**Background**

Many homeowners have a terrace that does not touch the house and want to sit there in rain and wind. Garden centres ask us for a free-standing patio canopy, sold as a kit. It has a single-slope roof that lets light through, an open front and fence-like walls on the other three sides. The back is closed. The left side is low enough to look over from a chair. The right side is closed up to the roof but admits daylight.

**Goals**

- Clear floor between the posts: at least 12.5 m².
- Front opening free of posts: at least 4.4 m wide.
- Headroom: at least 2.3 m at the front and 1.9 m at the back.
- Left side: 0.8 to 1.05 m high.
- Roof water leaves at ground level behind the canopy, with no drainpipe in sight. It runs in standard 80 mm rainwater pipe, with a clear bore of at least 65 mm throughout.
- Nothing at ankle height to trip over beside the posts.
- Two people build it with a cordless driver. No piece weighs over 25 kg, and the kit weighs at most 400 kg.

**Constraints**

- Plot: 5.6 x 3.6 m. Planning limit on height: 3.0 m.
- Snow 0.5 kN/m². Wind 0.5 kN/m² on the walls or lifting the roof. Nothing may yield, and no roof beam may sag more than 1/150 of its span under snow.
- The customer provides a concrete base, up to 30 mm out of level.
- Outdoors, -15 to +45 °C, fitted at 5 to 25 °C. Upkeep is a yearly wash and a check of the screws.
- 1,500 a year, at a works cost of no more than €3,000.
- We are a garden-building maker with saws, presses, broaching, routing, laser cutting, folding, welding, jig drilling, spray painting and a powder oven that takes 4 m lengths. Timber, glass, plastics, rubber, castings, mouldings, steel, extrusions and fasteners come from outside suppliers.

# The design

**What the plot and the planning limit leave**

I divide the roof into 1 m bays. Four bays would leave an opening of about 3.84 m, short of 4.4 m. Six would be over 6 m wide, too much for the plot. Five bays make 5,060 mm over the posts. With 110 mm posts that leaves 4,840 mm clear, and a clear depth of 2,960 mm gives 14.3 m² of floor.

The roof falls to the back. If it fell to the front, the gutter would cross the opening at about 2.1 m, below the 2.3 m asked. The slope is 8.9°. At 15° the same rafters would bring the front to about 3.03 m, over the planning limit; at 8.9° it stands at 2,720 mm.

**Loads**

Each middle rafter carries 1 m of roof: 0.5 kN/m² x 1 m x 2.98 m = 1.5 kN, or 0.75 kN an end. Wind can lift as much. The middle rear post collects the wind from 2.475 m of back wall, 2.1 m high: 2.6 kN at half height, or 2.7 kNm. I allow 4 kNm and 3 kN of lift at every base, to cover the roof's share.

**A roof two people can lift**

Laminated glass 8 mm thick weighs about 20 kg/m², so one 980 x 2,980 mm pane would be 58 kg. Multiwall polycarbonate 16 mm thick weighs 7.3 kg a sheet and costs less, so it serves the price as well. It grows about 0.065 mm per metre and kelvin, so it must float. Each sheet has 2.5 mm of side room, laps 20 mm on to the rafter and lies between EPDM seals that are squeezed from 4.5 to 3.5 mm. A stopper holds its low end and it grows uphill.

**Three beams and five posts**

The frame is extruded 6063-T6 aluminium. Timber would need recoating, which the upkeep limit rules out.

- **Rafter:** a box 60 mm wide and 90 mm deep, with a raised channel for the cover strip. With 1.0 million mm⁴ of stiffness it sees about 33 MPa and sags 7 mm, against 20 allowed.
- **Cross tube:** 110 x 110 x 3 mm over the open front. Four rafter loads make 2.2 kNm, and 2.2 kNm / 44.6 cm³ = 49 MPa. Alone it would sag 33 mm, exactly the limit. The wall profile screwed along it has a web 143 mm high and 3 mm thick, which adds 0.73 to the tube's 2.45 million mm⁴ and brings the sag to about 25 mm.
- **Gutter:** it is the rear beam too. On two posts it would by itself sag about 50 mm, so a third stands in the middle. Each span then sags about 3 mm.

Both the gutter and the wall profile have two ledges that take the rafter ends. A rafter is 6 mm shorter than its space, so it can be lowered askew and swung square before it is screwed.

**Standing firm without a foot plate**

A wide plate would ease the anchors but would also trip people. I put the foot inside the post: an extruded spigot 330 mm high, clamped between nuts on four M12 studs. Inside a 110 mm post the studs stand only 76 mm apart, so 4 kNm / (2 x 0.076 m) plus a quarter of the lift is 27 kN a stud. An A4-80 stud has a proof load of about 50 kN. The post wall is 2.5 mm: 4 kNm / 37.7 cm³ = 106 MPa, against a yield of about 170 MPa. The nuts raise a foot by up to 35 mm.

**Getting the water out unseen**

An outside pipe would keep its full bore but would be in sight. The 80 mm pipe therefore runs inside the left rear post, from a leaf catcher in the gutter to a moulded PVC knee within the foot. The knee's spout passes between the studs, which limits it to 44 x 88 mm inside. That is the area of a 65 mm bore but not its width. The catcher's spigot slides 49 mm into the pipe, and still 14 mm with the post raised 35 mm.

**Walls from one plank**

A ready-made panel for one rear bay would weigh about 44 kg. Loose hollow planks weigh 3.6 kg at most. Their walls are 1.2 mm thick, to keep the kit light. The rows above and below the side pane work hardest, as each also takes half the pane's wind: 0.5 kN/m² x (0.149 + 0.49) m over 2.94 m makes 0.35 kNm, and 0.35 kNm / 3.8 cm³ = 92 MPa. The splice in the upper row sees 0.315 kNm / 3.25 cm³ = 97 MPa. Stacked by tongue and groove at a pitch of 149 mm, they float in upright channels with 3.5 mm to grow at each end. Six make the left wall 917.5 mm high, and fourteen fill the back. The right wall has seven, then a polycarbonate pane for daylight and a planked gable cut to the slope. One plank die serves every row, which the price calls for.

**What 1,500 a year asks of the pieces**

Extrusion suits this volume, because ledges, seal grooves and screw ports come free with the section. Lengths are sawn, drilled in jigs, routed where the channels need slots, and powder coated. Notches in posts, feet and rafters are cut by a lengthwise broach stroke, so each is open to an end. The cross tube, wall profile, gutter and fascia are about 5 m long and do not fit the 4 m oven. A joint in mid-span would fall where the tube bends most, so they stay whole and are spray painted to match. End plates are laser cut. The leaf catcher and knee are injection moulded. Sheets, tapes, stainless screws, studs and nuts are bought.

**Order of assembly**

1. Set the studs with the feet as templates, stand the knee on the base, level the feet and add the downpipe.
2. Lower the posts over the feet; fit the channels and cross tube.
3. Stack and cap the planks, then build the pane and gable.
4. Screw on the wall profile and gutter; add the leaf catcher and fascia.
5. Swing in five rafters and slide the left one in from the side. Click in the trims, lay the sheets and screw down the cover strips.
6. Fit the stoppers, flap and end plates.

**Check against the brief**

- Floor: met, 14.3 m² against 12.5. Opening: met, 4.84 m against 4.4.
- Headroom: met, 2.56 m under the front trims against 2.3, and 2.09 m under the gutter's lip against 1.9.
- Left side: met, 917.5 mm, within 0.8 to 1.05 m.
- Plot: met, about 5.08 x 3.27 m over screw heads and gutter, within 5.6 x 3.6 m. Height: met, 2,755 mm with the feet at their highest, against 3,000.
- Drain: pipe out of sight, met. Clear 65 mm bore, missed: the spout is 44 mm wide and the leaf catcher's windows are narrower still. Does the buyer accept a strainer and equal area, or must the left rear post grow?
- No trip edges: met. The drain spout is 55 mm long and ends flush with the back of the left rear post; at 78 mm it would stand 23 mm out. It is to be tested for water running back.
- Heaviest piece: met, the gutter at about 20 kg against 25. Kit: not shown yet, about 378 kg against 400, as each 0.1 mm of extra wall adds 10 kg to the full planks. With plank walls of 1.8 mm it would weigh about 435 kg before coating, 189 kg of it in the 41 full planks. At 1.2 mm these weigh 128 kg and the gable is 4 kg lighter: 435 - 189 + 128 - 4 = 370 kg, plus about 8 kg of coating (80 m² at 0.1 kg/m²). The extruder must confirm so thin a wall; screw hold is then to be tested and a coated kit weighed.
- Sag under snow: met, 7 of 20 mm allowed in the rafter, 25 of 33 in the cross tube and 3 of 16 in the gutter.
- No yielding: to be tested. The main members calculate well below yield, but the joints and notched pieces need a load test. So does the right wall, where the thin planks beside the pane bow most. Their faces are 1.2 mm thick and 120 mm wide between the webs, and may buckle from about 26 MPa, well below the 92 MPa of a row that gets no help from its neighbours. Before release, their strength with buckled faces must be worked out; if it falls short, these two rows need thicker walls.
- Base 30 mm out of level: met, with 35 mm of adjustment. The fitter must pack up the bottom planks where the paving falls away.
- Temperature: to be tested. The top planks and the gable's lowest row are screwed at both ends, and the sloping channel holds that row with a third screw. Round holes would leave 0.5 mm of play for up to 1.4 mm of growth. The channels therefore have 8 mm slots for all plank screws, as 4.2 + 2 x 1.4 = 7 mm. The tightest other place is above the side pane, with 2.7 mm left after coating for 2.5 mm of growth. In frost the pane's ends draw back by up to 3.8 mm, which would pull the tips of 8 mm gasket lips about 2 mm out of the channels. The lips are 5 mm long and stay about 1 mm inside; that seal is to be tested. Sun heats graphite planks and the pane beyond the 45 °C reckoned here; slots and gaps must be worked out for that too.
- Two-person build: to be tested. Cordless driver alone: missed, as the studs need a hammer drill and a spanner. Does the buyer allow these?
- Upkeep: partly met. Coated aluminium and stainless screws need only a wash, but the stud nuts, the channel, sill, rafter and upper frame screws and two of the lower frame screws, behind rafter ends, are hidden from a yearly check. Thread-locking adhesive is meant for these, but isn't in the model yet and is to be tested for lasting hold. The buyer must say whether that can replace the check.
- Cost: not costed; the works cost must be worked out against €3,000. The single plank section, plastic sheets and stock pipe serve it.

Other points stay open. The close studs need reinforcement in the concrete, designed for the site. A base plan for 4 kNm and 3 kN of lift comes with the kit; on a weaker base, a gale may tear the canopy out, so the buyer must name who checks the base before building. Changing the side pane means taking off part of the roof as well as the gable. Coating makes a plank stack 1 to 2 mm taller, so the drilling jig must be set to a measured coated stack, or some cap pilots may need redrilling on site.

**A narrow drain, and not yet storm-proof**

The model that follows doesn't have the clear 65 mm bore. Its release waits for the buyer's answer on that, the extruder's word on the plank wall, and the other answers, sums and tests named above.

design.py (build123d, millimetres) builds the pieces and their assembly, and ends with product, the parts list, where each made piece names the folder of its shop programs. Its other words: bodies: what moves as one, the first standing still; joins: how the copies of a body hold; order: each copy with the way it comes from, and how far; stands: false if it is held, hung or bolted down; mounted: what a wall, door or bench holds; carries: the load of its use; yearly: how many are made in a year; spec: the ratings, loads, sizes and flows of such a product. Part 1 of 2:

FILE: design.py
"""Free-standing aluminium veranda: five roof bays, a gutter at the back, plank walls on three sides."""
from math import atan, ceil, cos, degrees, inf, radians, sin, sqrt, tan

from build123d import *


# Frame. x runs from the rear posts' inner faces to the open front, y along the gutter.
WIDTH, DEPTH, HEIGHT = 5060, 2960, 2720
POST, EDGE_R = 110, 1
POST_WALL, TUBE_WALL = 2.5, 3
TUBE, TUBE_SCREW_EDGE = WIDTH - 2 * POST_WALL - 1, 15
POST_Y = (WIDTH - POST) / 2
REAR_SPAN = POST_Y - POST

# Screws: ST4.2 and ST5.5 tapping screws. In a thin wall they engage under one diameter and hold as in sheet metal, about 1.1 kN in 2 mm.
PILOT, CLEAR = 3.3, 5.2  # a fitter would drill the pilots through the clearance holes; here a jig does
FRAME_PILOT, FRAME_CLEAR = 4.4, 6.5
SEAL_WASHER, WASHER_SET = (4.2, 9, 2), 1.6  # bonded washers under the heads in the wet, and their squeezed height
PORT_R, PORT_SLIT, PORT_IN = 3.7, 2.2, 1.7  # extruded screw ports
SCREW_PITCH, SCREW_END = 500, 150
FIT, SNAP_PLAY = 0.3, 0.5  # between profiles that slide, and behind a barb

# Feet: each post stands over an extruded spigot, which is clamped on four M12 studs. Nuts under it set it plumb and up to 35 higher.
# Its concrete base must bear 4 kNm and 3 kN of lift
FOOT_Z, FOOT_H, FOOT_CORE, FOOT_BORE, FOOT_PLAY = 20, 330, 92, 87.8, 0.7
FOOT_PAD, FOOT_RELIEF, FOOT_WEB, FOOT_RIB, FOOT_BOSS = 6, 1.5, 5, 9, 20
FOOT_SCREW_X, FOOT_SCREW_Z, FOOT_PILOT = 27, (100, 250), 15
STUD_D, STUD_PITCH, STUD_CLEAR, WASHER, NUT = 12, 76, 15, (13, 24, 2.5), (18, 10.8)
STUD, EMBEDDED = 400, 250  # the foot holds the studs in place while their resin cures; drawn down to the floor

# Walls: the planks stack by tongue and groove and float in the channels, free to grow; a screw at each end holds cap and top plank
PLANK, PLANK_T, PLANK_WALL, SEAM = 149, 21.5, 1.2, 6
TONGUE, TONGUE_T, BEAD_GAP, BEAD_H, LEAD_IN = 22, 16, 16.8, 2.3, (0.6, 3)  # a sliding fit
CAP_T, CAP_END, CAP_LAP, CAP_SCREW_Z = 1.5, 6, 3, 12
CAP = TONGUE + CAP_T
CHANNEL_W, CHANNEL_H, CHANNEL_T = 28.5, 30, 3
END_GAP, PLANK_SCREW_X, GROW_SLOT = 10, 20, 8  # the channels are slotted for the planks' screws
LOW_ROWS, SILL_ROWS, REAR_ROWS = 6, 7, 14
SIDE_PLANK, REAR_PLANK = DEPTH - 2 * END_GAP, REAR_SPAN - 2 * END_GAP
LOW_H, SILL, REAR_H = [rows * PLANK + CAP for rows in (LOW_ROWS, SILL_ROWS, REAR_ROWS)]
EAVE = REAR_H + 6.5  # the gutter lies on the posts, clear of the coated planks; its lip hides the gap
SEAT = SILL + CAP_T
BLOCK, BLOCKS = (100, 14, 4), 4  # setting blocks lift the pane off the screw heads
PANE_ROOM, PANE_END = 4, 13  # room to grow: above the pane, and from its ends to the posts, past the channel screws' heads
PANE = DEPTH - 2 * PANE_END
GASKET_T, GASKET_JAW, GASKET_GRIP, GASKET_LIP, GASKET_PRESS = 2, 7, 0.3, (5, 1.2), 0.6

# Roof. s runs up the slope from the root of the gutter's ledges, n square to it from the lower ledge.
SLOPE, BAYS, BAY = 8.9, 5, 1000
COS, SIN, TAN = cos(radians(SLOPE)), sin(radians(SLOPE)), tan(radians(SLOPE))
RAFTER, RAFTER_W, RAFTER_H = 2988, 60, 90
RAFTER_WALL, DECK, SLOT = 1.8, 3, (27, 7)
RAFTER_PLAY, LEDGE_PLAY, SWING = 3, 0.5, 15  # a rafter is short at each end and clear underneath; it goes in askew and is swung square
SPINE_W, SPINE_WALL, SPINE_FLOOR, SPINE_TOP = 15, 2, 98, 113  # toothed channel
TOOTH, TOOTH_PITCH, TOOTH_LAND, BARB_H, LEG_T, LEG_PLAY, CATCH = 0.9, 3, 0.4, 2.5, 1.1, 0.25, 0.5
RAFTER_SCREW_S, RAFTER_SCREW_Y = 16, 12.5
SEAL_Y, GROOVE, GROOVE_ROOM, GROOVE_MOUTH = 24, (12, 4), (8.4, 2.2), 4.4
SEAL, SEAL_START, SEAL_W, SEAL_H, SEAL_BACK, SEAL_NECK, SEAL_BARB = 2975, 5, 11, 4.5, 1.4, 4.8, 6
FIN, FIN_Y, FIN_LEAN = 1.3, (0.5, 2.5), 35
SHEET, SHEET_W, SHEET_T, SHEET_START, SHEET_N = 2980, 980, 16, -12, 97.5
TAPE = 0.2
RIM_T, RIM_LAP, RIM_ROOM, RIM_TAB = 0.8, 17, 3, 8  # condensation profiles
RIM_PLAY, RIM_GRIP, RIM_LEAD_IN, HEAD_RIM, WEEP, WEEPS = 0.4, 0.45, 2, 935, 4, 4
NOSE = SHEET_START - TAPE - RIM_ROOM - RIM_T
COVER, COVER_T, COVER_TOP, SKIRT = 3000, 2, 123, 50
SKIRT_PLAY = 0.5
SKIRT_Y = RAFTER_W / 2 + SKIRT_PLAY
SKIRT_MITRE = 52  # clears the gutter's ledge, behind the end plate
STOPPER, STOPPER_T, STOPPER_SCREW = (40, 30), 2, 24
GUTTER = WIDTH + 2 * (COVER_T + 2 * SKIRT_PLAY)  # its end plates lie over the skirts
LEDGE, LEDGE_T, LEDGE_TOP = 27, 4.5, RAFTER_H - DECK
TRIM, TRIM_T, TRIM_LEG, TRIM_GRIP = 938, 1.1, 23, 6
TRIM_BARB, TRIM_RAMP, TRIM_BACK, TRIM_GROOVE = 0.65, 4, 1.5, 5

# Gutter, from the top of its floor above the posts' inner faces
GUTTER_W, GUTTER_H, FLOOR, GUTTER_T, LIP = 128, 81, 3, 2.5, 20
CHAMBER_W, CHAMBER_H, CHAMBER_WEB, FLANGE = 21, 75.5, 42, 15
HOOK, HOOK_Z, HOOK_DROP, HOOK_PLAY = 3, 6, 4, 0.6
FASCIA_R, FASCIA_H, FASCIA_T, FASCIA_LIP = 60, 134, 1.8, 9
FASCIA_X = -GUTTER_W - HOOK
FASCIA_SCREW_X, FASCIA_SCREW_END, LIP_SCREW_Y = -119, 50, 20
PLATE_T, PLATE_RIM, PLATE_S, PLATE_R = 1.9, 3, 44, 3

# Drain, for 80 mm rainwater pipe. It leaves through the back of the left rear post, so the base under the studs stays whole
DRAIN_X, DRAIN_HOLE, PIPE, PIPE_WALL, PIPE_GAP = -65, 76, 80, 1.8, 8
SPIGOT, SPIGOT_L, CATCHER_T, SLEEVE_T, DRAFT = 75.6, 60, 3, 3, 0.6  # the spigot stays in the pipe with the post set at its highest
CATCHER_R, CATCHER_NOTCH, CAGE_R, CAGE_H, CAGE_EYE, RIBS, RIB = 43.5, 10, 16, 46, 9, 6, 8
SOCKET, SOCKET_Z, SOCKET_L, SLEEVE_BASE, SLEEVE_CONE = 80.2, 110, 35, 56, 20
SPOUT_W, SPOUT_H, SPOUT_L, SPOUT_Z = 50, 94, POST / 2, 1.5  # it passes between the studs, with the area of a 65 bore, and ends flush with the post
NOTCH_H, FOOT_NOTCH, POST_NOTCH = 98, 53, 62
LEAN = degrees(atan((-POST / 2 - DRAIN_X) / (EAVE - SOCKET_Z)))  # the pipe runs from the middle of the foot to the gutter's outlet

# Wall profile, from the rafter's lower corner at the high end
WEB, HOOD = 3, 28
FLAP_T, FLAP_PRESS, FLAP_S = 2, 0.9, (-28, -10)
WEB_X = DEPTH - POST_WALL - RAFTER * COS
HOOD_Z = HEIGHT - EAVE - FLOOR - RAFTER * SIN
FLAP_AT = (WEB_X - HOOD, HOOD_Z - GROOVE[0] / 2)
FRAME_SCREW_Z, FRAME_SCREW_END = (108, 50), 100
TIE_H, TIE_SCREW_Z, TIE_SCREW_Y = 24, 15, (18, 40)  # under the tube, a rib is screwed to the front posts

# Gable: the two lower rows are butt-jointed, so that the sloping cuts fit the router
GABLE_Z = SEAT + BLOCK[2] + SHEET_W + PANE_ROOM - TONGUE
GABLE_GAP, GABLE_TIP, GABLE_SCREW_Z, RAKE_SCREW_X, RAKE_SCREW_N = LEDGE_T + 1, TONGUE + 5, 35, 250, -18
SPLICE, SPLICE_T, SPLICE_WALL, SPLICE_H, SPLICE_Z = 400, 18.4, 1.8, 116, 25  # a box inside each butt joint carries the wind across it
CUT_Z = EAVE + FLOOR - GABLE_GAP / COS
RUN = PLANK / TAN
GABLE_X = [END_GAP] + [(GABLE_Z + i * PLANK + GABLE_TIP - CUT_Z) / TAN for i in (1, 2, 3)]
GABLE_END = DEPTH - END_GAP
WEDGES = [GABLE_END - x - runs * RUN for x, runs in zip(GABLE_X, (2, 1, 0, 0))]
RAKE_START, RAKE_LAP, LAP_T = LEDGE + 6, 24, 2.5  # the sloping channel laps the rafter's outer face, which takes the wind from it
SIDE_REAR, SIDE_FRONT = EAVE - LIP - 1, int(CUT_Z + (DEPTH - CHANNEL_H) * TAN)  # the uprights stop under lip and ledge


def spread(start, end, count=None):
    """Even steps from start to end, by default no further apart than the screw pitch."""
    count = count or ceil((end - start) / SCREW_PITCH) + 1
    return [start + (end - start) * i / (count - 1) for i in range(count)]


def sloped(s, n):
    return s * COS - n * SIN, s * SIN + n * COS


def head(at, way):
    """A screw's place: its head bears at this point and looks this way, which is level; its own x points up."""
    return Plane(at, x_dir=UP, z_dir=way).location


# Where the pieces stand
UP, BACK, FRONT, LEFT, RIGHT = (0, 0, 1), (-1, 0, 0), (1, 0, 0), (0, -1, 0), (0, 1, 0)
REAR_POSTS = [Pos(-POST / 2, y, 0) for y in (-POST_Y, 0, POST_Y)]
FRONT_POSTS = [Pos(DEPTH + POST / 2, y, 0) for y in (-POST_Y, POST_Y)]
BASES = [post * Pos(0, FOOT_PLAY, 0) for post in REAR_POSTS + FRONT_POSTS]  # a foot lies against the wall that is screwed
FEET = [base * Pos(0, 0, FOOT_Z) for base in BASES]
STUDS = [base * at for base in BASES for at in GridLocations(STUD_PITCH, STUD_PITCH, 2, 2).locations]
TUBE_AT = Pos(DEPTH + POST / 2 - POST_WALL, 0, HEIGHT - POST / 2)
GUTTER_AT = Pos(0, 0, EAVE + FLOOR)
WALL_AT = GUTTER_AT * Pos(RAFTER * COS, 0, RAFTER * SIN)
DRAIN_AT = GUTTER_AT * Pos(DRAIN_X, FOOT_PLAY - POST_Y, 0)
PIPE_AT = BASES[0] * Pos(0, 0, SOCKET_Z + FIT) * Rot(0, -LEAN, 0)
ROOF = GUTTER_AT * Rot(0, -SLOPE, 0)
RAFTERS = [ROOF * Pos(0, (i - BAYS / 2) * BAY, 0) for i in range(BAYS + 1)]
BAY_AT = [at * Pos(0, BAY / 2, 0) for at in RAFTERS[:-1]]
SEALS = [bay * Pos(SEAL_START, side * (BAY / 2 - SEAL_Y), 0) for bay in BAY_AT for side in (-1, 1)]
LOW_WALL, SIDE_WALL = [Pos(0, side * (WIDTH - CHANNEL_W) / 2, 0) for side in (-1, 1)]
REAR_WALLS = [post * Pos(0, -POST / 2, 0) * Rot(0, 0, -90) for post in REAR_POSTS[1:]]
STACK_Y = (CHANNEL_W - PLANK_T) / 2 - CHANNEL_T  # the planks lie against the leg that is screwed
GABLE_AT = [SIDE_WALL * Pos(x, STACK_Y, GABLE_Z + i * PLANK) for i, x in enumerate(GABLE_X)]
BUTTS = [at * Pos(length, 0, 0) for at, length in zip(GABLE_AT[:2], WEDGES)]
SPLICES = [butt * Pos(0, (PLANK_T - SPLICE_T) / 2 - PLANK_WALL, SPLICE_Z + SPLICE_H / 2) for butt in BUTTS]
GASKET = GABLE_Z - SEAT - TONGUE - CAP_LAP - 2 * FIT
GASKETS = [SIDE_WALL * Pos(x, STACK_Y, GABLE_Z - FIT - GASKET / 2) * Rot(0, turn, 0) for x, turn in ((PANE_END, 0), (DEPTH - PANE_END, 180))]
RAKE_AT = SIDE_WALL * ROOF * Pos(RAKE_START, 0, 0) * Rot(0, 90, 0)


def row(wall, number):
    return wall * Pos(END_GAP, STACK_Y, number * PLANK)


def uprights(wall, span, near, far):
    """The two channels of a wall, each with its length; the far one stands on its head."""
    return [(wall, near), (wall * Pos(span, 0, far) * Rot(0, 180, 0), far)]


UPRIGHTS = (uprights(LOW_WALL, DEPTH, LOW_H, LOW_H) + uprights(SIDE_WALL, DEPTH, SIDE_REAR, SIDE_FRONT)
            + [upright for wall in REAR_WALLS for upright in uprights(wall, REAR_SPAN, REAR_H, REAR_H)])

# Screw ports: x, y in the section, and the way that each opens
POST_PORT_Y = 26
PORT_ARC = FASCIA_R - PORT_R - FIT
POST_PORTS = [(POST_WALL + PORT_IN - POST / 2, side * POST_PORT_Y, 0) for side in (-1, 1)]
GUTTER_PORTS = [(-16.6, 79, 270), (-4.5, PORT_IN, 140)]
FASCIA_PORTS = [(FASCIA_X + PORT_ARC * cos(radians(a)), z - FLOOR + PORT_ARC * sin(radians(a)), way)
                for a, z, way in ((96, FASCIA_H - FASCIA_R, 250), (173, FASCIA_H - FASCIA_R, 315), (262, FASCIA_R, 100))]
WALL_PORTS = [(WEB_X - WEB - PORT_IN, z, 180) for z in (125, 70)]

TUBE_SCREWS = [head((DEPTH + POST, side * (WIDTH / 2 - inward), HEIGHT - POST + inward), FRONT)
               for side in (-1, 1) for inward in (TUBE_SCREW_EDGE, POST - TUBE_SCREW_EDGE)]
PLATE_SCREWS = [at * head((x, side * (length / 2 + PLATE_T), z), (0, side, 0)) for side in (-1, 1) for at, length, ports in
                ((GUTTER_AT, GUTTER, GUTTER_PORTS + FASCIA_PORTS), (WALL_AT, WIDTH, WALL_PORTS)) for x, z, _ in ports]

# The other screws
FOOT_SCREWS = [post * head((side * FOOT_SCREW_X, POST / 2, z), RIGHT)
               for post in REAR_POSTS + FRONT_POSTS for side in (-1, 1) for z in FOOT_SCREW_Z]
CHANNEL_SCREWS = [at * head((CHANNEL_T, 0, z), FRONT) for at, length in UPRIGHTS for z in spread(SCREW_END, length - SCREW_END)]
STACKS = [(LOW_WALL, DEPTH, LOW_ROWS), (SIDE_WALL, DEPTH, SILL_ROWS)] + [(wall, REAR_SPAN, REAR_ROWS) for wall in REAR_WALLS]
PLANK_SCREWS = [wall * head((x, CHANNEL_W / 2, rows * PLANK + CAP_SCREW_Z), RIGHT) for wall, span, rows in STACKS
                for x in (PLANK_SCREW_X, span - PLANK_SCREW_X)]
SILL_SCREWS = [SIDE_WALL * Pos(x, STACK_Y, SEAT) for x in spread(SCREW_END, DEPTH - SCREW_END)]
SILL_WEEPS = [SIDE_WALL * head((x, CHANNEL_W / 2, SILL - CAP_T - FIT - WEEP / 2), RIGHT) for x in spread(SCREW_PITCH, DEPTH - SCREW_PITCH, WEEPS)]
GABLE_SCREWS = [SIDE_WALL * head((x, CHANNEL_W / 2, GABLE_Z + number * PLANK + GABLE_SCREW_Z), RIGHT)
                for x, rows in ((PLANK_SCREW_X, 1), (DEPTH - PLANK_SCREW_X, len(GABLE_X))) for number in range(rows)]
RAKE_SCREWS = [SIDE_WALL * head((x + RAKE_SCREW_X, CHANNEL_W / 2, EAVE + FLOOR + (x + RAKE_SCREW_X) * TAN + RAKE_SCREW_N), RIGHT) for x in GABLE_X]
LAP_SCREWS = [RAFTERS[-1] * head((s, RAFTER_W / 2 + LAP_T, RAKE_LAP / 2), RIGHT) for s in spread(SCREW_END / 2, RAFTER - SCREW_END / 2)]
SPLICE_SCREWS = [butt * head((side * (PLANK_SCREW_X - END_GAP), PLANK_T / 2, GABLE_SCREW_Z), RIGHT) for butt in BUTTS for side in (-1, 1)]
FRAME_SCREWS = [WALL_AT * head((WEB_X - WEB, y, z), BACK) for y, z in
                [(y, z) for z in FRAME_SCREW_Z for y in spread(FRAME_SCREW_END - WIDTH / 2, WIDTH / 2 - FRAME_SCREW_END)]
                + [(side * (POST_Y - y), TIE_SCREW_Z) for side in (-1, 1) for y in TIE_SCREW_Y]]
LIP_SCREWS = [post * head((POST / 2 + FLOOR, side * LIP_SCREW_Y, EAVE - LIP / 2), FRONT) for post in REAR_POSTS for side in (-1, 1)]
FLOOR_SCREWS = [post * Pos(x, y, EAVE + FLOOR + WASHER_SET) for post in REAR_POSTS for x, y, _ in POST_PORTS]
FASCIA_SCREWS = [GUTTER_AT * Pos(FASCIA_SCREW_X, y, GUTTER_H + FASCIA_T)
                 for y in spread(FASCIA_SCREW_END - GUTTER / 2, GUTTER / 2 - FASCIA_SCREW_END)]
RAFTER_SCREWS = [at * Pos(s, side * RAFTER_SCREW_Y, RAFTER_H)
                 for at in RAFTERS for s in (RAFTER_SCREW_S, RAFTER - RAFTER_SCREW_S) for side in (-1, 1)]
COVER_SCREWS = [at * Pos(s, 0, COVER_TOP + WASHER_SET) for at in RAFTERS for s in spread(SCREW_END, RAFTER - SCREW_END, 3)]
STOPPER_SCREWS = [at * Pos(NOSE + STOPPER_SCREW, 0, COVER_TOP + STOPPER_T) for at in RAFTERS]


# Features that several pieces share
def bar(x0, y0, x1, y1, mode=Mode.ADD):
    """A wall of a section, from corner to corner."""
    with Locations(((x0 + x1) / 2, (y0 + y1) / 2)):
        Rectangle(abs(x1 - x0), abs(y1 - y0), mode=mode)


def outline(*points, mode=Mode.ADD):
    """A polygon through the points, whichever way round they go."""
    turn = sum(a[0] * b[1] - b[0] * a[1] for a, b in zip(points, points[1:] + points[:1]))
    Polygon(*(points if turn > 0 else points[::-1]), align=None, mode=mode)


def both_sides(*half, mode=Mode.ADD):
    outline(*half, *[(-x, y) for x, y in reversed(half)], mode=mode)


def screw_ports(ports):
    with Locations(*[Location((x, y), way) for x, y, way in ports]):
        Circle(PORT_R)
        Circle(PILOT / 2, mode=Mode.SUBTRACT)
        bar(0, -PORT_SLIT / 2, PORT_R + FIT, PORT_SLIT / 2, Mode.SUBTRACT)


def seal_groove():
    """A T-slot whose mouth lies at the origin and looks along +y."""
    bar(-GROOVE[0] / 2, -GROOVE[1], GROOVE[0] / 2, 0)
    bar(-GROOVE_ROOM[0] / 2, -GROOVE[1], GROOVE_ROOM[0] / 2, GROOVE_ROOM[1] - GROOVE[1], Mode.SUBTRACT)
    bar(-GROOVE_MOUTH / 2, -GROOVE[1], GROOVE_MOUTH / 2, 0, Mode.SUBTRACT)


def seal_foot(*fins):
    """The back of a seal, and the barbed foot that is rolled into such a groove."""
    shoulder = GROOVE_ROOM[1] - GROOVE[1] - FIT
    both_sides(*fins, (SEAL_W / 2, SEAL_BACK), (SEAL_W / 2, 0), (SEAL_NECK / 2, 0), (SEAL_NECK / 2, shoulder),
               (SEAL_BARB / 2, shoulder), (SEAL_BARB / 4, FIT - GROOVE[1]))


def ledges(way, lower_root, upper_root):
    """The two ledges that carry a rafter's end, with the grooves that the trims click into."""
    with Locations(Rot(0, 0, SLOPE)):
        bar(lower_root, -LEDGE_T, way * LEDGE, 0)
        bar(upper_root, LEDGE_TOP - LEDGE_T, way * LEDGE, LEDGE_TOP)
        for n in (0, LEDGE_TOP - LEDGE_T):
            bar(way * (LEDGE - TRIM_LEG - FIT), n - TRIM_BARB, way * (LEDGE - TRIM_LEG + TRIM_GROOVE), n + TRIM_BARB, Mode.SUBTRACT)


def drill(screws, d, place, depth=9):
    """Holes on the axes of the screws, in a piece that stands at this place."""
    with Locations(*[place.inverse() * screw for screw in screws]):
        Hole(d / 2, depth)


def slots(screws, place):
    """Clearance holes in a channel that run out along the wall, so that a screwed plank can grow."""
    with BuildPart() as cutter:
        with BuildSketch():
            SlotOverall(GROW_SLOT, CLEAR, rotation=90)
        extrude(amount=CHANNEL_T + FIT, both=True)
    with Locations(*[place.inverse() * screw for screw in screws]):
        add(cutter.part, mode=Mode.SUBTRACT)


# Frame
def spout_notch(width, height):
    """Opens the back wall of a post or foot from below."""
    with Locations((-POST / 2, 0, 0)):
        Box(POST, width, 2 * height, mode=Mode.SUBTRACT)

def post(place, height, ports=(), notch=0, drain=False):
    with BuildPart() as part:
        with BuildSketch():
            RectangleRounded(POST, POST, EDGE_R)
            Rectangle(POST - 2 * POST_WALL, POST - 2 * POST_WALL, mode=Mode.SUBTRACT)
            if ports:
                screw_ports(ports)
        extrude(amount=height)
        if notch:  # the front and the outer wall run up past the cross tube
            with Locations((-POST_WALL, notch * POST_WALL, height - POST / 2)):
                Box(POST, POST, POST, mode=Mode.SUBTRACT)
        if drain:
            spout_notch(POST_NOTCH, NOTCH_H)
        drill(FOOT_SCREWS + TUBE_SCREWS, CLEAR, place)
        drill(CHANNEL_SCREWS + LIP_SCREWS, PILOT, place)
        drill(FRAME_SCREWS, FRAME_PILOT, place)
    return part.part


def make_left_front_post():
    return post(FRONT_POSTS[0], HEIGHT, notch=1)


def make_right_front_post():
    return post(FRONT_POSTS[1], HEIGHT, notch=-1)


def make_left_rear_post():
    return post(REAR_POSTS[0], EAVE, POST_PORTS, drain=True)


def make_middle_rear_post():
    return post(REAR_POSTS[1], EAVE, POST_PORTS)


def make_right_rear_post():
    return post(REAR_POSTS[2], EAVE, POST_PORTS)

def foot(drain=False):
    """Pads bear in the post's corners; its core leaves room for screw tips outside, and for the downpipe inside."""
    reach = POST / 2 - POST_WALL - FOOT_PLAY
    pads = 2 * reach - FOOT_PAD
    with BuildPart() as part:
        with BuildSketch() as section:
            Rectangle(FOOT_CORE, FOOT_CORE)
            with GridLocations(pads, pads, 2, 2):
                Rectangle(FOOT_PAD, FOOT_PAD)
            chamfer(section.vertices().group_by(SortBy.DISTANCE)[-1], FOOT_RELIEF)
            for side in (-1, 1):
                Rectangle(pads * sqrt(2), FOOT_WEB, rotation=side * 45)
                bar(side * FOOT_SCREW_X - FOOT_RIB / 2, 0, side * FOOT_SCREW_X + FOOT_RIB / 2, reach)
            with GridLocations(STUD_PITCH, STUD_PITCH, 2, 2):
                Circle(FOOT_BOSS / 2)
                Circle(STUD_CLEAR / 2, mode=Mode.SUBTRACT)
            Circle(FOOT_BORE / 2, mode=Mode.SUBTRACT)
        extrude(amount=FOOT_H)
        if drain:
            spout_notch(FOOT_NOTCH, NOTCH_H - FOOT_Z)
        drill(FOOT_SCREWS, PILOT, FEET[0], depth=POST_WALL + FOOT_PILOT)
    return part.part


def make_foot():
    return foot()


def make_drain_foot():
    return foot(drain=True)


def make_cross_tube():
    with BuildPart() as part:
        with BuildSketch(Plane.XZ):
            RectangleRounded(POST, POST, EDGE_R)
            Rectangle(POST - 2 * TUBE_WALL, POST - 2 * TUBE_WALL, mode=Mode.SUBTRACT)
        extrude(amount=TUBE / 2, both=True)
        drill(TUBE_SCREWS, PILOT, TUBE_AT)
        drill(FRAME_SCREWS, FRAME_PILOT, TUBE_AT)
    return part.part


def make_wall_profile():
    with BuildPart() as part:
        with BuildSketch(Plane.XZ):
            bar(WEB_X - WEB, -LEDGE_T, WEB_X, HOOD_Z)
            bar(WEB_X, -LEDGE_T, WEB_X + POST_WALL, TIE_H)
            bar(FLAP_AT[0] + GROOVE[1], HOOD_Z - WEB, WEB_X, HOOD_Z)
            bar(FLAP_AT[0] + GROOVE[1], HOOD_Z - GROOVE[0], FLAP_AT[0] + GROOVE[1] + WEB, HOOD_Z)
            ledges(-1, (WEB_X - WEB / 2) / COS, (WEB_X - WEB / 2) / COS + LEDGE_TOP * TAN)
            with Locations(Location(FLAP_AT, 90)):
                seal_groove()
            screw_ports(WALL_PORTS)
        extrude(amount=WIDTH / 2, both=True)
        drill(FRAME_SCREWS, FRAME_CLEAR, WALL_AT)
        drill(RAFTER_SCREWS, PILOT, WALL_AT)
    return part.part


def make_wall_end_plate():
    """Closes the wedge between the rafter's square end and the front post."""
    with BuildPart() as part:
        with BuildSketch() as plate:
            outline((WEB_X + POST_WALL, -LEDGE_T), (WEB_X + POST_WALL, HOOD_Z), (WEB_X - HOOD, HOOD_Z), (-PLATE_RIM, -LEDGE_T))
            fillet(plate.vertices(), PLATE_R)
            with Locations(*[(x, z) for x, z, _ in WALL_PORTS]):
                Circle(CLEAR / 2, mode=Mode.SUBTRACT)
        extrude(amount=PLATE_T)
    return part.part


# Gutter and drain
def make_gutter():
    with BuildPart() as part:
        with BuildSketch(Plane.XZ):
            bar(FASCIA_X, -FLOOR, 0, 0)
            bar(0, -FLOOR - LIP, FLOOR, 0)
            bar(-GUTTER_W, 0, GUTTER_T - GUTTER_W, GUTTER_H)
            bar(-GUTTER_W, GUTTER_H - FLOOR, FLANGE - GUTTER_W, GUTTER_H)
            bar(FASCIA_X - GUTTER_T, -FLOOR, FASCIA_X, HOOK_Z)  # rail for the fascia's toe
            outline((0, 0), sloped(0, LEDGE_TOP), (-CHAMBER_W, LEDGE_TOP / COS - CHAMBER_W * TAN), (-CHAMBER_W, 0))
            for low, high in ((0, CHAMBER_WEB), (CHAMBER_WEB + GUTTER_T, CHAMBER_H)):
                outline((-GUTTER_T - low * TAN, low), (-GUTTER_T - high * TAN, high),
                        (GUTTER_T - CHAMBER_W, high), (GUTTER_T - CHAMBER_W, low), mode=Mode.SUBTRACT)
            ledges(1, 0, -1)
            screw_ports(GUTTER_PORTS)
        extrude(amount=GUTTER / 2, both=True)
        drill([DRAIN_AT], DRAIN_HOLE, GUTTER_AT)
        drill(LIP_SCREWS + FLOOR_SCREWS, CLEAR, GUTTER_AT)
        drill(RAFTER_SCREWS + FASCIA_SCREWS, PILOT, GUTTER_AT)
    return part.part


def make_fascia():
    """It drops on from above and hangs until it is screwed: its toe straddles the gutter's rail, and its shelf hooks behind the flange."""
    top, toe, shelf = FASCIA_H - FLOOR, FASCIA_X - GUTTER_T - HOOK_PLAY, FLANGE - GUTTER_W + HOOK_PLAY
    with BuildPart() as part:
        with BuildSketch(Plane.XZ) as section:
            with Locations((FASCIA_X, FASCIA_H / 2 - FLOOR)):
                SlotOverall(FASCIA_H, 2 * FASCIA_R, rotation=90)
                SlotOverall(FASCIA_H - 2 * FASCIA_T, 2 * (FASCIA_R - FASCIA_T), rotation=90, mode=Mode.SUBTRACT)
            bar(FASCIA_X, -FASCIA_H, 0, 2 * FASCIA_H, Mode.SUBTRACT)
            bar(FASCIA_X, top - FASCIA_LIP, FASCIA_X + FASCIA_T, top)
            bar(toe, -FASCIA_H, 0, HOOK_Z, Mode.SUBTRACT)
            bar(toe - FASCIA_T, FASCIA_T / 2 - FLOOR, toe, HOOK_Z + HOOK_PLAY)
            bar(toe - 2 * FASCIA_T, FASCIA_T / 2 - FLOOR, toe, 0)  # solid between the toe and the lowest port
            bar(FASCIA_X - FASCIA_R + FASCIA_T, GUTTER_H, shelf, GUTTER_H + FASCIA_T)
            bar(toe - FASCIA_T, HOOK_Z + HOOK_PLAY, FASCIA_X + HOOK_PLAY, HOOK_Z + HOOK_PLAY + FASCIA_T)
            for x, z in ((FASCIA_X + HOOK_PLAY, HOOK_Z + HOOK_PLAY), (shelf, GUTTER_H)):  # the two lips
                bar(x, z - HOOK_DROP, x + FASCIA_T, z + FASCIA_T)
            fillet(section.vertices().sort_by_distance((FASCIA_X - FASCIA_R, GUTTER_H + FASCIA_T))[0], FASCIA_T)
            screw_ports(FASCIA_PORTS)
        extrude(amount=GUTTER / 2, both=True)
        drill(FASCIA_SCREWS, CLEAR, GUTTER_AT)
    return part.part


def make_gutter_end_plate():
    top, bottom = FASCIA_H - FLOOR + PLATE_RIM, -FLOOR - LIP
    with BuildPart() as part:
        with BuildSketch() as plate:
            outline((FASCIA_X, top), (PLATE_S / COS - top * TAN, top), sloped(PLATE_S, 0), (0, bottom),
                    (FASCIA_X - PLATE_RIM, bottom), (FASCIA_X - PLATE_RIM, 0))
            fillet(plate.vertices().filter_by(lambda v: v.X > -POST or v.Y < -LIP), PLATE_R)
            with Locations((FASCIA_X, FASCIA_H / 2 - FLOOR)):
                SlotOverall(FASCIA_H + 2 * PLATE_RIM, 2 * (FASCIA_R + PLATE_RIM), rotation=90)
            with Locations(*[(x, z) for x, z, _ in GUTTER_PORTS + FASCIA_PORTS]):
                Circle(CLEAR / 2, mode=Mode.SUBTRACT)
        extrude(amount=PLATE_T)
    return part.part


SPIGOT_TAPER = SPIGOT_L * tan(radians(DRAFT))
CATCHER_BORE = [(SPIGOT / 2 - CATCHER_T, -SPIGOT_L), (SPIGOT / 2 - CATCHER_T - SPIGOT_TAPER, CATCHER_T),
                (CAGE_R - CATCHER_T / 2, CAGE_H - CATCHER_T), (CAGE_EYE, CAGE_H - CATCHER_T), (CAGE_EYE, CAGE_H)]


def make_leaf_catcher():
    """Sealed into the gutter's floor. Its spigot slides in the downpipe, which also catches what seeps past the seal."""
    with BuildPart() as part:
        with BuildSketch(Plane.XZ) as section:
            outline(*CATCHER_BORE, (CAGE_R, CAGE_H), (SPIGOT / 2, CATCHER_T), (CATCHER_R, CATCHER_T), (CATCHER_R, 0),
                    (SPIGOT / 2, 0), (SPIGOT / 2 - SPIGOT_TAPER, -SPIGOT_L))
            fillet(section.vertices().sort_by_distance(CATCHER_BORE[2])[0], CATCHER_T / 2)
        revolve(axis=Axis.Z)
        with BuildSketch(Plane.XY.offset(CATCHER_T)):  # windows between the ribs
            Circle(CATCHER_R)
            Circle(CAGE_R + CATCHER_T, mode=Mode.SUBTRACT)
            with PolarLocations(CATCHER_R / 2, RIBS):
                Rectangle(CATCHER_R + RIB, RIB, mode=Mode.SUBTRACT)
        extrude(amount=CAGE_H, taper=-DRAFT, mode=Mode.SUBTRACT)
        with BuildSketch():  # two notches in the flange let the gutter run dry
            Rectangle(CATCHER_NOTCH, 2 * CATCHER_R + RIB)
        extrude(amount=2 * CATCHER_T, taper=-DRAFT, mode=Mode.SUBTRACT)
    return part.part


def make_downpipe():
    with BuildPart() as part:
        with BuildSketch():
            Circle(PIPE / 2)
            Circle(PIPE / 2 - PIPE_WALL, mode=Mode.SUBTRACT)
        extrude(amount=EAVE - PIPE_GAP - SOCKET_Z)
    return part.part


TAPER = tan(radians(DRAFT))
SLEEVE_BORE = [(0, SLEEVE_T), (SLEEVE_BASE / 2 - SLEEVE_T / 2, SLEEVE_T), (PIPE / 2 - SLEEVE_T - (SOCKET_Z - SLEEVE_CONE) * TAPER, SLEEVE_CONE + SLEEVE_T / 3),
               (PIPE / 2 - SLEEVE_T, SOCKET_Z), (SOCKET / 2, SOCKET_Z), (SOCKET / 2 + SOCKET_L * TAPER, SOCKET_Z + SOCKET_L), (0, SOCKET_Z + SOCKET_L)]


def spout(wall=0):
    """From the mouth to the sleeve's axis; with a wall, the room inside."""
    with BuildPart() as part:
        with BuildSketch(Plane.YZ.offset(-SPOUT_L)), Locations((0, SPOUT_Z + SPOUT_H / 2)):
            SlotOverall(SPOUT_H - 2 * wall, SPOUT_W - 2 * wall, rotation=90)
        extrude(amount=SPOUT_L, taper=DRAFT)
    return part.part


def sleeve_bore():
    with BuildPart() as part:
        with BuildSketch(Plane.XZ):
            outline(*SLEEVE_BORE)
        revolve(axis=Axis.Z)
    return part.part


def make_drain_sleeve():
    """A knee that stands on the base and carries the downpipe. Its spout also lets a hose in to flush the pipe."""
    body, socket, (mouth, top) = PIPE / 2, SOCKET / 2 + SLEEVE_T, SLEEVE_BORE[-2]
    with BuildPart() as part:
        with BuildSketch(Plane.XZ):
            outline((0, 0), (SLEEVE_BASE / 2, 0), (body - (SOCKET_Z - SLEEVE_CONE) * TAPER, SLEEVE_CONE), (body, SOCKET_Z - 2 * SLEEVE_T),
                    (socket, SOCKET_Z - SLEEVE_T / 2), (mouth + SLEEVE_T, top), (0, top))
        revolve(axis=Axis.Z)
        add(spout())
        add([spout(SLEEVE_T), sleeve_bore()], mode=Mode.SUBTRACT)
    return part.part


# Roof
SPINE_IN = SPINE_W / 2 - SPINE_WALL
LOWER_MOUTH, UPPER_MOUTH = RAFTER_H + GROOVE[1], COVER_TOP - COVER_T - GROOVE[1]


def rafter(place):
    with BuildPart() as part:
        with BuildSketch(Plane.YZ.offset(RAFTER_PLAY)) as section:
            bar(-RAFTER_W / 2, LEDGE_PLAY, RAFTER_W / 2, RAFTER_H)
            fillet(section.vertices().group_by(Axis.Y)[0], EDGE_R)
            bar(RAFTER_WALL - RAFTER_W / 2, LEDGE_PLAY + RAFTER_WALL, RAFTER_W / 2 - RAFTER_WALL, LEDGE_TOP, Mode.SUBTRACT)
            bar(-SPINE_IN, SPINE_FLOOR - SPINE_WALL, SPINE_IN, SPINE_FLOOR)
            for side in (-1, 1):
                bar(side * SPINE_IN, RAFTER_H, side * SPINE_W / 2, SPINE_TOP)
                with Locations(*[(side * SPINE_IN, SPINE_FLOOR + BARB_H + SNAP_PLAY + i * TOOTH_PITCH) for i in range(3)]):
                    outline((0, 0), (-side * TOOTH, 0), (-side * TOOTH, TOOTH_LAND), (0, TOOTH_PITCH - TOOTH_LAND))
                with Locations((side * SEAL_Y, LOWER_MOUTH)):
                    seal_groove()
        extrude(amount=RAFTER - 2 * RAFTER_PLAY)
        with Locations(*[(s, 0, LEDGE_TOP - SLOT[1] / 2) for s in (RAFTER_PLAY, RAFTER - RAFTER_PLAY)]):  # slots for the upper ledges
            Box(2 * SLOT[0], RAFTER_W, SLOT[1], mode=Mode.SUBTRACT)
        drill(RAFTER_SCREWS, CLEAR, place)
        drill(COVER_SCREWS, PILOT, place, depth=COVER_TOP - LEDGE_TOP + SEAL_WASHER[2])
        drill(LAP_SCREWS, PILOT, place)
    return part.part


def make_rafter():
    return rafter(RAFTERS[0])


def make_right_rafter():  # drilled for the sloping channel's lap
    return rafter(RAFTERS[-1])


def cover(skirt=0):
    under, leg = COVER_TOP - COVER_T, SPINE_IN - TOOTH - LEG_PLAY
    barb, back = SPINE_IN - TOOTH + CATCH, SPINE_FLOOR + BARB_H
    with BuildPart() as part:
        with BuildSketch(Plane.YZ) as section:
            bar(-RAFTER_W / 2, under, RAFTER_W / 2, COVER_TOP)
            for side in (-1, 1):
                bar(side * (leg - LEG_T), SPINE_FLOOR, side * leg, under)
                outline((side * leg, SPINE_FLOOR), (side * barb, back - TOOTH_LAND), (side * barb, back), (side * leg, back))
                if side == skirt:
                    bar(0, under, side * SKIRT_Y, COVER_TOP)
                    bar(side * SKIRT_Y, COVER_TOP - SKIRT, side * (SKIRT_Y + COVER_T), COVER_TOP)
                    bar(side * (RAFTER_W / 2 - GROOVE[1]), LOWER_MOUTH + FIT, side * SKIRT_Y, LOWER_MOUTH + FIT + COVER_T)
                else:
                    with Locations(Location((side * SEAL_Y, UPPER_MOUTH), 180)):
                        seal_groove()
            fillet(section.vertices().group_by(Axis.Y)[-1], COVER_T)
        extrude(amount=COVER)
        if skirt:
            split(bisect_by=Plane((0, 0, COVER_TOP), z_dir=(1, 0, tan(radians(SKIRT_MITRE)))))
        drill(COVER_SCREWS, CLEAR, RAFTERS[0] * Pos(NOSE, 0, 0))
        drill(STOPPER_SCREWS, PILOT, RAFTERS[0] * Pos(NOSE, 0, 0))
    return part.part


def make_cover_strip():
    return cover()


def make_left_cover_strip():
    return cover(skirt=-1)


def make_right_cover_strip():
    return cover(skirt=1)


def make_glazing_seal():
    """Drawn free: the fins stand 1 higher than their gap, and fold outward."""
    lean = (SEAL_H - SEAL_BACK) * tan(radians(FIN_LEAN))
    fins = [point for y in FIN_Y for point in ((y, SEAL_BACK), (y + lean, SEAL_H), (y + lean + FIN, SEAL_H), (y + FIN, SEAL_BACK))]
    with BuildPart() as part:
        with BuildSketch(Plane.YZ):
            seal_foot(*fins)
        extrude(amount=SEAL)
    return part.part


def make_flap():
    """It is pressed into the hood's edge from the roof's side, once the roof is glazed."""
    (tip, knee), n = FLAP_S, COVER_TOP - FLAP_PRESS
    x, z = FLAP_AT[0], FLAP_AT[1] - SEAL_W / 2
    with BuildPart() as part:
        with BuildSketch(Plane.XZ):
            with Locations(Location(FLAP_AT, 90)):
                seal_foot()
            outline((x, z), sloped(knee, n), sloped(tip, n), sloped(tip, n + FLAP_T), sloped(knee - FLAP_T / 2, n + FLAP_T), (x, z + 2 * FLAP_T))
        extrude(amount=WIDTH / 2, both=True)
    return part.part


def rim(length, top, weeps=0):
    """A condensation profile, drawn free: its jaws spring over the sheet's end, and a rib keeps a drain passage open behind it."""
    jaw = [(-RIM_ROOM, RIM_PLAY), (RIM_LAP - RIM_LEAD_IN, -RIM_GRIP), (RIM_LAP, RIM_PLAY)]
    with BuildPart() as part:
        with BuildSketch(Plane.XZ):
            bar(-RIM_ROOM - RIM_T, -RIM_TAB, -RIM_ROOM, top)
            for face, out in ((0, -1), (SHEET_T, 1)):
                outline(*[(x, face + out * z) for x, z in jaw], *[(x, face + out * (z + RIM_T)) for x, z in reversed(jaw)])
            bar(-RIM_ROOM, SHEET_T / 2, 0, SHEET_T / 2 + RIM_T)
        extrude(amount=length / 2, both=True)
        if weeps:
            with Locations(Plane.YZ.offset(-RIM_ROOM) * Pos(0, WEEP / 2)), GridLocations(length / weeps, 0, weeps, 1):
                Hole(WEEP / 2, RIM_ROOM)
    return part.part


def make_drip_profile():
    return rim(SHEET_W, SHEET_T + RIM_PLAY + RIM_T, WEEPS)


def make_head_profile():  # its upstand meets the flap between the cover strips
    return rim(HEAD_RIM, COVER_TOP - SHEET_N)


def make_stopper():
    with BuildPart() as part:
        with BuildSketch(Plane.XZ):
            bar(-STOPPER_T, STOPPER_T - STOPPER[1], STOPPER[0] - STOPPER_T, STOPPER_T)
            bar(0, -STOPPER[1], STOPPER[0], 0, Mode.SUBTRACT)
        extrude(amount=RAFTER_W / 2, both=True)
        with Locations((STOPPER_SCREW, 0, STOPPER_T)):
            Hole(CLEAR / 2)
    return part.part

def make_trim():
    """Its barbs catch 0.35 deep and have a flat ramp each way; it is pulled off by the lip under the ledge, to bare the frame screws."""
    peak = TRIM_RAMP - TRIM_LEG
    with BuildPart() as part:
        with BuildSketch(Plane.XZ):
            bar(0, -LEDGE_T - TRIM_GRIP, TRIM_T, LEDGE_TOP)
            for face, out in ((FIT, -1), (LEDGE_TOP - LEDGE_T - FIT, 1)):
                bar(-TRIM_LEG, face - out * TRIM_T, 0, face)
                outline((-TRIM_LEG, face), (peak, face + out * TRIM_BARB), (peak + TRIM_BACK, face))
        extrude(amount=TRIM / 2, both=True)
    return part.part

# Walls
def channel(place, length, lap=0, twin=None):
    """With a twin that stands on its head, it is slotted for the cap's screw at both ends."""
    with BuildPart() as part:
        with BuildSketch() as section:
            bar(0, -CHANNEL_W / 2, CHANNEL_H, CHANNEL_W / 2)
            if lap:
                bar(-lap, CHANNEL_W / 2, CHANNEL_T, CHANNEL_W / 2 + LAP_T)
            fillet(section.vertices().filter_by(lambda v: abs(v.X) < FIT), EDGE_R)
            bar(CHANNEL_T, CHANNEL_T - CHANNEL_W / 2, CHANNEL_H, CHANNEL_W / 2 - CHANNEL_T, Mode.SUBTRACT)
        extrude(amount=length)
        drill(CHANNEL_SCREWS + LAP_SCREWS, CLEAR, place)
        slots(PLANK_SCREWS + GABLE_SCREWS + RAKE_SCREWS, place)
        if twin:
            slots(PLANK_SCREWS, twin)
    return part.part


def make_low_channel():
    return channel(*UPRIGHTS[0], twin=UPRIGHTS[1][0])


def make_short_side_channel():
    return channel(*UPRIGHTS[2])


def make_tall_side_channel():
    return channel(*UPRIGHTS[3])


def make_rear_channel():
    return channel(*UPRIGHTS[4], twin=UPRIGHTS[5][0])


def make_sloping_channel():
    return channel(RAKE_AT, RAFTER - 2 * RAKE_START, RAKE_LAP)


FACE, INSIDE = PLANK_T / 2, PLANK_T / 2 - PLANK_WALL


def groove_lip(inside, low=0):
    """Half of a groove. The bead at its mouth guides a tongue, or the pane."""
    return [(inside, TONGUE), (inside, low + BEAD_H), (BEAD_GAP / 2, low + BEAD_H), (BEAD_GAP / 2, low + BEAD_H / 2), (inside, low), (FACE, low)]


def plank(length, place, rise=None):
    """A hollow plank, drilled for the screws at its place. With a rise, it is cut to the roof's slope from that height."""
    shoulder, neck, top = PLANK - SEAM, TONGUE_T / 2, PLANK + TONGUE
    step = FACE - neck
    with BuildPart() as part:
        with BuildSketch(Plane.YZ):
            both_sides(*groove_lip(INSIDE), (FACE, shoulder), (neck, shoulder + step), (neck, top - LEAD_IN[1]), (neck - LEAD_IN[0], top))
            both_sides((INSIDE, TONGUE + PLANK_WALL), (INSIDE, shoulder - PLANK_WALL / 2), (neck - PLANK_WALL, shoulder + step - PLANK_WALL / 2),
                       (neck - PLANK_WALL, top - LEAD_IN[1]), (neck - PLANK_WALL - LEAD_IN[0], top - PLANK_WALL), mode=Mode.SUBTRACT)
        extrude(amount=length)
        if rise:
            split(bisect_by=Plane((0, 0, rise), z_dir=(-SIN, 0, COS)), keep=Keep.BOTTOM)
        drill(PLANK_SCREWS + SILL_SCREWS + GABLE_SCREWS + RAKE_SCREWS + SPLICE_SCREWS, PILOT, place)
    return part.part


RISES = [CUT_Z + END_GAP * TAN - GABLE_Z] + 3 * [GABLE_TIP]


def make_side_plank():
    return plank(SIDE_PLANK, row(LOW_WALL, 0))


def make_top_side_plank():
    return plank(SIDE_PLANK, row(LOW_WALL, LOW_ROWS - 1))


def make_sill_plank():
    return plank(SIDE_PLANK, row(SIDE_WALL, SILL_ROWS - 1))


def make_rear_plank():
    return plank(REAR_PLANK, row(REAR_WALLS[0], 0))


def make_top_rear_plank():
    return plank(REAR_PLANK, row(REAR_WALLS[0], REAR_ROWS - 1))


def make_long_gable_plank():
    return plank(2 * RUN, BUTTS[0])


def make_short_gable_plank():
    return plank(RUN, BUTTS[1])


def make_gable_heel():
    return plank(WEDGES[0], GABLE_AT[0], RISES[0])


def make_gable_wedge():
    return plank(WEDGES[1], GABLE_AT[1], RISES[1])


def make_gable_tip():
    return plank(WEDGES[3], GABLE_AT[3], RISES[3])


def make_splice():
    with BuildPart() as part:
        with BuildSketch(Plane.YZ):
            RectangleRounded(SPLICE_T, SPLICE_H, EDGE_R)
            Rectangle(SPLICE_T - 2 * SPLICE_WALL, SPLICE_H - 2 * SPLICE_WALL, mode=Mode.SUBTRACT)
        extrude(amount=SPLICE / 2, both=True)
        drill(SPLICE_SCREWS, PILOT, SPLICES[0])
    return part.part


def cap(wall, span, rows, gap=CAP_END):
    place = wall * Pos(span / 2, STACK_Y, rows * PLANK)
    with BuildPart() as part:
        with BuildSketch(Plane.YZ) as section:
            both_sides(*groove_lip(FACE - CAP_T, -CAP_LAP), (FACE, CAP))
            fillet(section.vertices().group_by(Axis.Y)[-1], EDGE_R)
        extrude(amount=span / 2 - gap, both=True)
        drill(PLANK_SCREWS, PILOT, place)
        drill(SILL_SCREWS, CLEAR, place)
        drill(SILL_WEEPS, WEEP, place)
    return part.part


def make_low_cap():
    return cap(*STACKS[0])


def make_rear_cap():
    return cap(*STACKS[2])


def make_sill_cap():
    """Two lie back to back: the upper one seats the pane, and weeps to the outside."""
    return cap(*STACKS[1], END_GAP)


def make_pane_gasket():
    """A U that grips the pane's end and fills the channel. Drawn free: its two light lips wipe the channel's legs."""
    face, (lip, lip_t) = SHEET_T / 2, GASKET_LIP
    with BuildPart() as part:
        with BuildSketch():
            for side in (-1, 1):
                reach = CHANNEL_W / 2 - CHANNEL_T - side * STACK_Y + GASKET_PRESS
                half = [(0, 0), (0, face), (GASKET_JAW, face - GASKET_GRIP), (GASKET_JAW, face + GASKET_T - lip_t), (GASKET_JAW + lip, reach - lip_t),
                        (GASKET_JAW + lip, reach), (GASKET_JAW, face + GASKET_T), (-lip_t, face + GASKET_T), (-lip_t, 0)]
                outline(*[(x, side * y) for x, y in half])
        extrude(amount=GASKET / 2, both=True)
    return part.part


# Bought parts
def slab(length, width, height):
    with BuildPart() as part:
        Box(length, width, height, align=(Align.MIN, Align.CENTER, Align.MIN))
    return part.part


def ring(bore, outside, height):
    with BuildPart() as part:
        Cylinder(outside / 2, height, align=(Align.CENTER, Align.CENTER, Align.MIN))
        Hole(bore / 2)
    return part.part


def threaded_rod(d, length):
    with BuildPart() as part:
        Cylinder(d / 2, length, align=(Align.CENTER, Align.CENTER, Align.MAX))
    return part.part


def hex_nut(d, flats, height):
    with BuildPart() as part:
        with BuildSketch():
            RegularPolygon(flats / 2, 6, major_radius=False)
        extrude(amount=height)
        Hole(d / 2)
    return part.part


def tapping_screw(d, length):
    with BuildPart() as part:
        with BuildSketch(Plane.XZ):
            outline((0, -length), (0.1 * d, -length), (d / 2, 0.8 * d - length), (d / 2, 0), (0.95 * d, 0),
                    (0.95 * d, 0.48 * d), (0.62 * d, 0.83 * d), (0, 0.83 * d))
        revolve(axis=Axis.Z)
        with Locations((0, 0, 0.83 * d)):  # square recess
            Box(0.65 * d, 0.65 * d, 0.9 * d, mode=Mode.SUBTRACT)
    return part.part


if __name__ == "__main__":
    stub, short, long, frame_screw = [tapping_screw(*size) for size in ((4.2, 9.5), (4.2, 16), (4.2, 40), (5.5, 19))]
    stud, washer, nut, seal_washer = threaded_rod(STUD_D, STUD), ring(*WASHER), hex_nut(STUD_D, *NUT), ring(*SEAL_WASHER)
    plain_foot, gutter_plate, wall_plate = make_foot(), make_gutter_end_plate(), make_wall_end_plate()
    beam, strip, stopper, trim = make_rafter(), make_cover_strip(), make_stopper(), make_trim()
    seal, drip, head_rim = make_glazing_seal(), make_drip_profile(), make_head_profile()
    sheet, tape, block, gasket = slab(SHEET, SHEET_W, SHEET_T), slab(TAPE, SHEET_W, SHEET_T), slab(*BLOCK), make_pane_gasket()
    low_channel, rear_channel, rear_cap, wedge = make_low_channel(), make_rear_channel(), make_rear_cap(), make_gable_wedge()
    side_plank, rear_plank, top_rear_plank = make_side_plank(), make_rear_plank(), make_top_rear_plank()
    sill_cap, splice = make_sill_cap(), make_splice()
    sheets = [bay * Pos(SHEET_START, 0, SHEET_N) for bay in BAY_AT]
    assembly = Compound(children=[
        *[at * Pos(0, 0, STUD) * stud for at in STUDS],  # Stud
        FEET[0] * make_drain_foot(),  # Drain foot
        *[at * plain_foot for at in FEET[1:]],  # Foot
        *[at * Pos(0, 0, z) * washer for z in (FOOT_Z - WASHER[2], FOOT_Z + FOOT_H) for at in STUDS],  # Washer
        *[at * Pos(0, 0, z) * nut for z in (FOOT_Z - WASHER[2] - NUT[1], FOOT_Z + FOOT_H + WASHER[2]) for at in STUDS],  # Nut
        REAR_POSTS[0] * make_left_rear_post(),  # Left rear post
        REAR_POSTS[1] * make_middle_rear_post(),  # Middle rear post
        REAR_POSTS[2] * make_right_rear_post(),  # Right rear post
        FRONT_POSTS[0] * make_left_front_post(),  # Left front post
        FRONT_POSTS[1] * make_right_front_post(),  # Right front post
        TUBE_AT * make_cross_tube(),  # Cross tube
        WALL_AT * make_wall_profile(),  # Wall profile
        WALL_AT * make_flap(),  # Flap
        *[WALL_AT * Pos(0, y, 0) * Rot(90, 0, 0) * wall_plate for y in (-WIDTH / 2, WIDTH / 2 + PLATE_T)],  # Wall end plate
        GUTTER_AT * make_gutter(),  # Gutter
        GUTTER_AT * make_fascia(),  # Fascia
        *[GUTTER_AT * Pos(0, y, 0) * Rot(90, 0, 0) * gutter_plate for y in (-GUTTER / 2, GUTTER / 2 + PLATE_T)],  # Gutter end plate
        DRAIN_AT * make_leaf_catcher(),  # Leaf catcher
        PIPE_AT * make_downpipe(),  # Downpipe
        BASES[0] * make_drain_sleeve(),  # Drain sleeve
        *[at * beam for at in RAFTERS[:-1]],  # Rafter
        RAFTERS[-1] * make_right_rafter(),  # Right rafter
        *[at * Pos(0, 0, LOWER_MOUTH) * seal for at in SEALS],  # Glazing seal
        *[at * Pos(0, 0, UPPER_MOUTH) * Rot(180, 0, 0) * seal for at in SEALS],  # Glazing seal
        *[bay * at * trim for at in (Pos(LEDGE, 0, 0), Pos(RAFTER - LEDGE, 0, 0) * Rot(0, 0, 180)) for bay in BAY_AT],  # Trim
        *[at * sheet for at in sheets],  # Roof sheet
        *[at * Pos(-TAPE, 0, 0) * tape for at in sheets],  # Vent tape
        *[at * Pos(SHEET, 0, 0) * tape for at in sheets],  # Dust tape
        *[at * Pos(-TAPE, 0, 0) * drip for at in sheets],  # Drip profile
        *[at * Pos(SHEET + TAPE, 0, 0) * Rot(0, 0, 180) * head_rim for at in sheets],  # Head profile
        RAFTERS[0] * Pos(NOSE, 0, 0) * make_left_cover_strip(),  # Left cover strip
        *[at * Pos(NOSE, 0, 0) * strip for at in RAFTERS[1:-1]],  # Cover strip
        RAFTERS[-1] * Pos(NOSE, 0, 0) * make_right_cover_strip(),  # Right cover strip
        *[at * Pos(NOSE, 0, COVER_TOP) * stopper for at in RAFTERS],  # Stopper
        *[at * low_channel for at, _ in UPRIGHTS[:2]],  # Low channel
        UPRIGHTS[2][0] * make_short_side_channel(),  # Short side channel
        UPRIGHTS[3][0] * make_tall_side_channel(),  # Tall side channel
        *[at * rear_channel for at, _ in UPRIGHTS[4:]],  # Rear channel
        RAKE_AT * make_sloping_channel(),  # Sloping channel
        *[row(LOW_WALL, i) * side_plank for i in range(LOW_ROWS - 1)],  # Side plank
        *[row(SIDE_WALL, i) * side_plank for i in range(SILL_ROWS - 1)],  # Side plank
        row(LOW_WALL, LOW_ROWS - 1) * make_top_side_plank(),  # Top side plank
        row(SIDE_WALL, SILL_ROWS - 1) * make_sill_plank(),  # Sill plank
        *[row(wall, i) * rear_plank for wall in REAR_WALLS for i in range(REAR_ROWS - 1)],  # Rear plank
        *[row(wall, REAR_ROWS - 1) * top_rear_plank for wall in REAR_WALLS],  # Top rear plank
        LOW_WALL * Pos(DEPTH / 2, STACK_Y, LOW_H - CAP) * make_low_cap(),  # Low cap
        *[wall * Pos(REAR_SPAN / 2, STACK_Y, REAR_H - CAP) * rear_cap for wall in REAR_WALLS],  # Rear cap
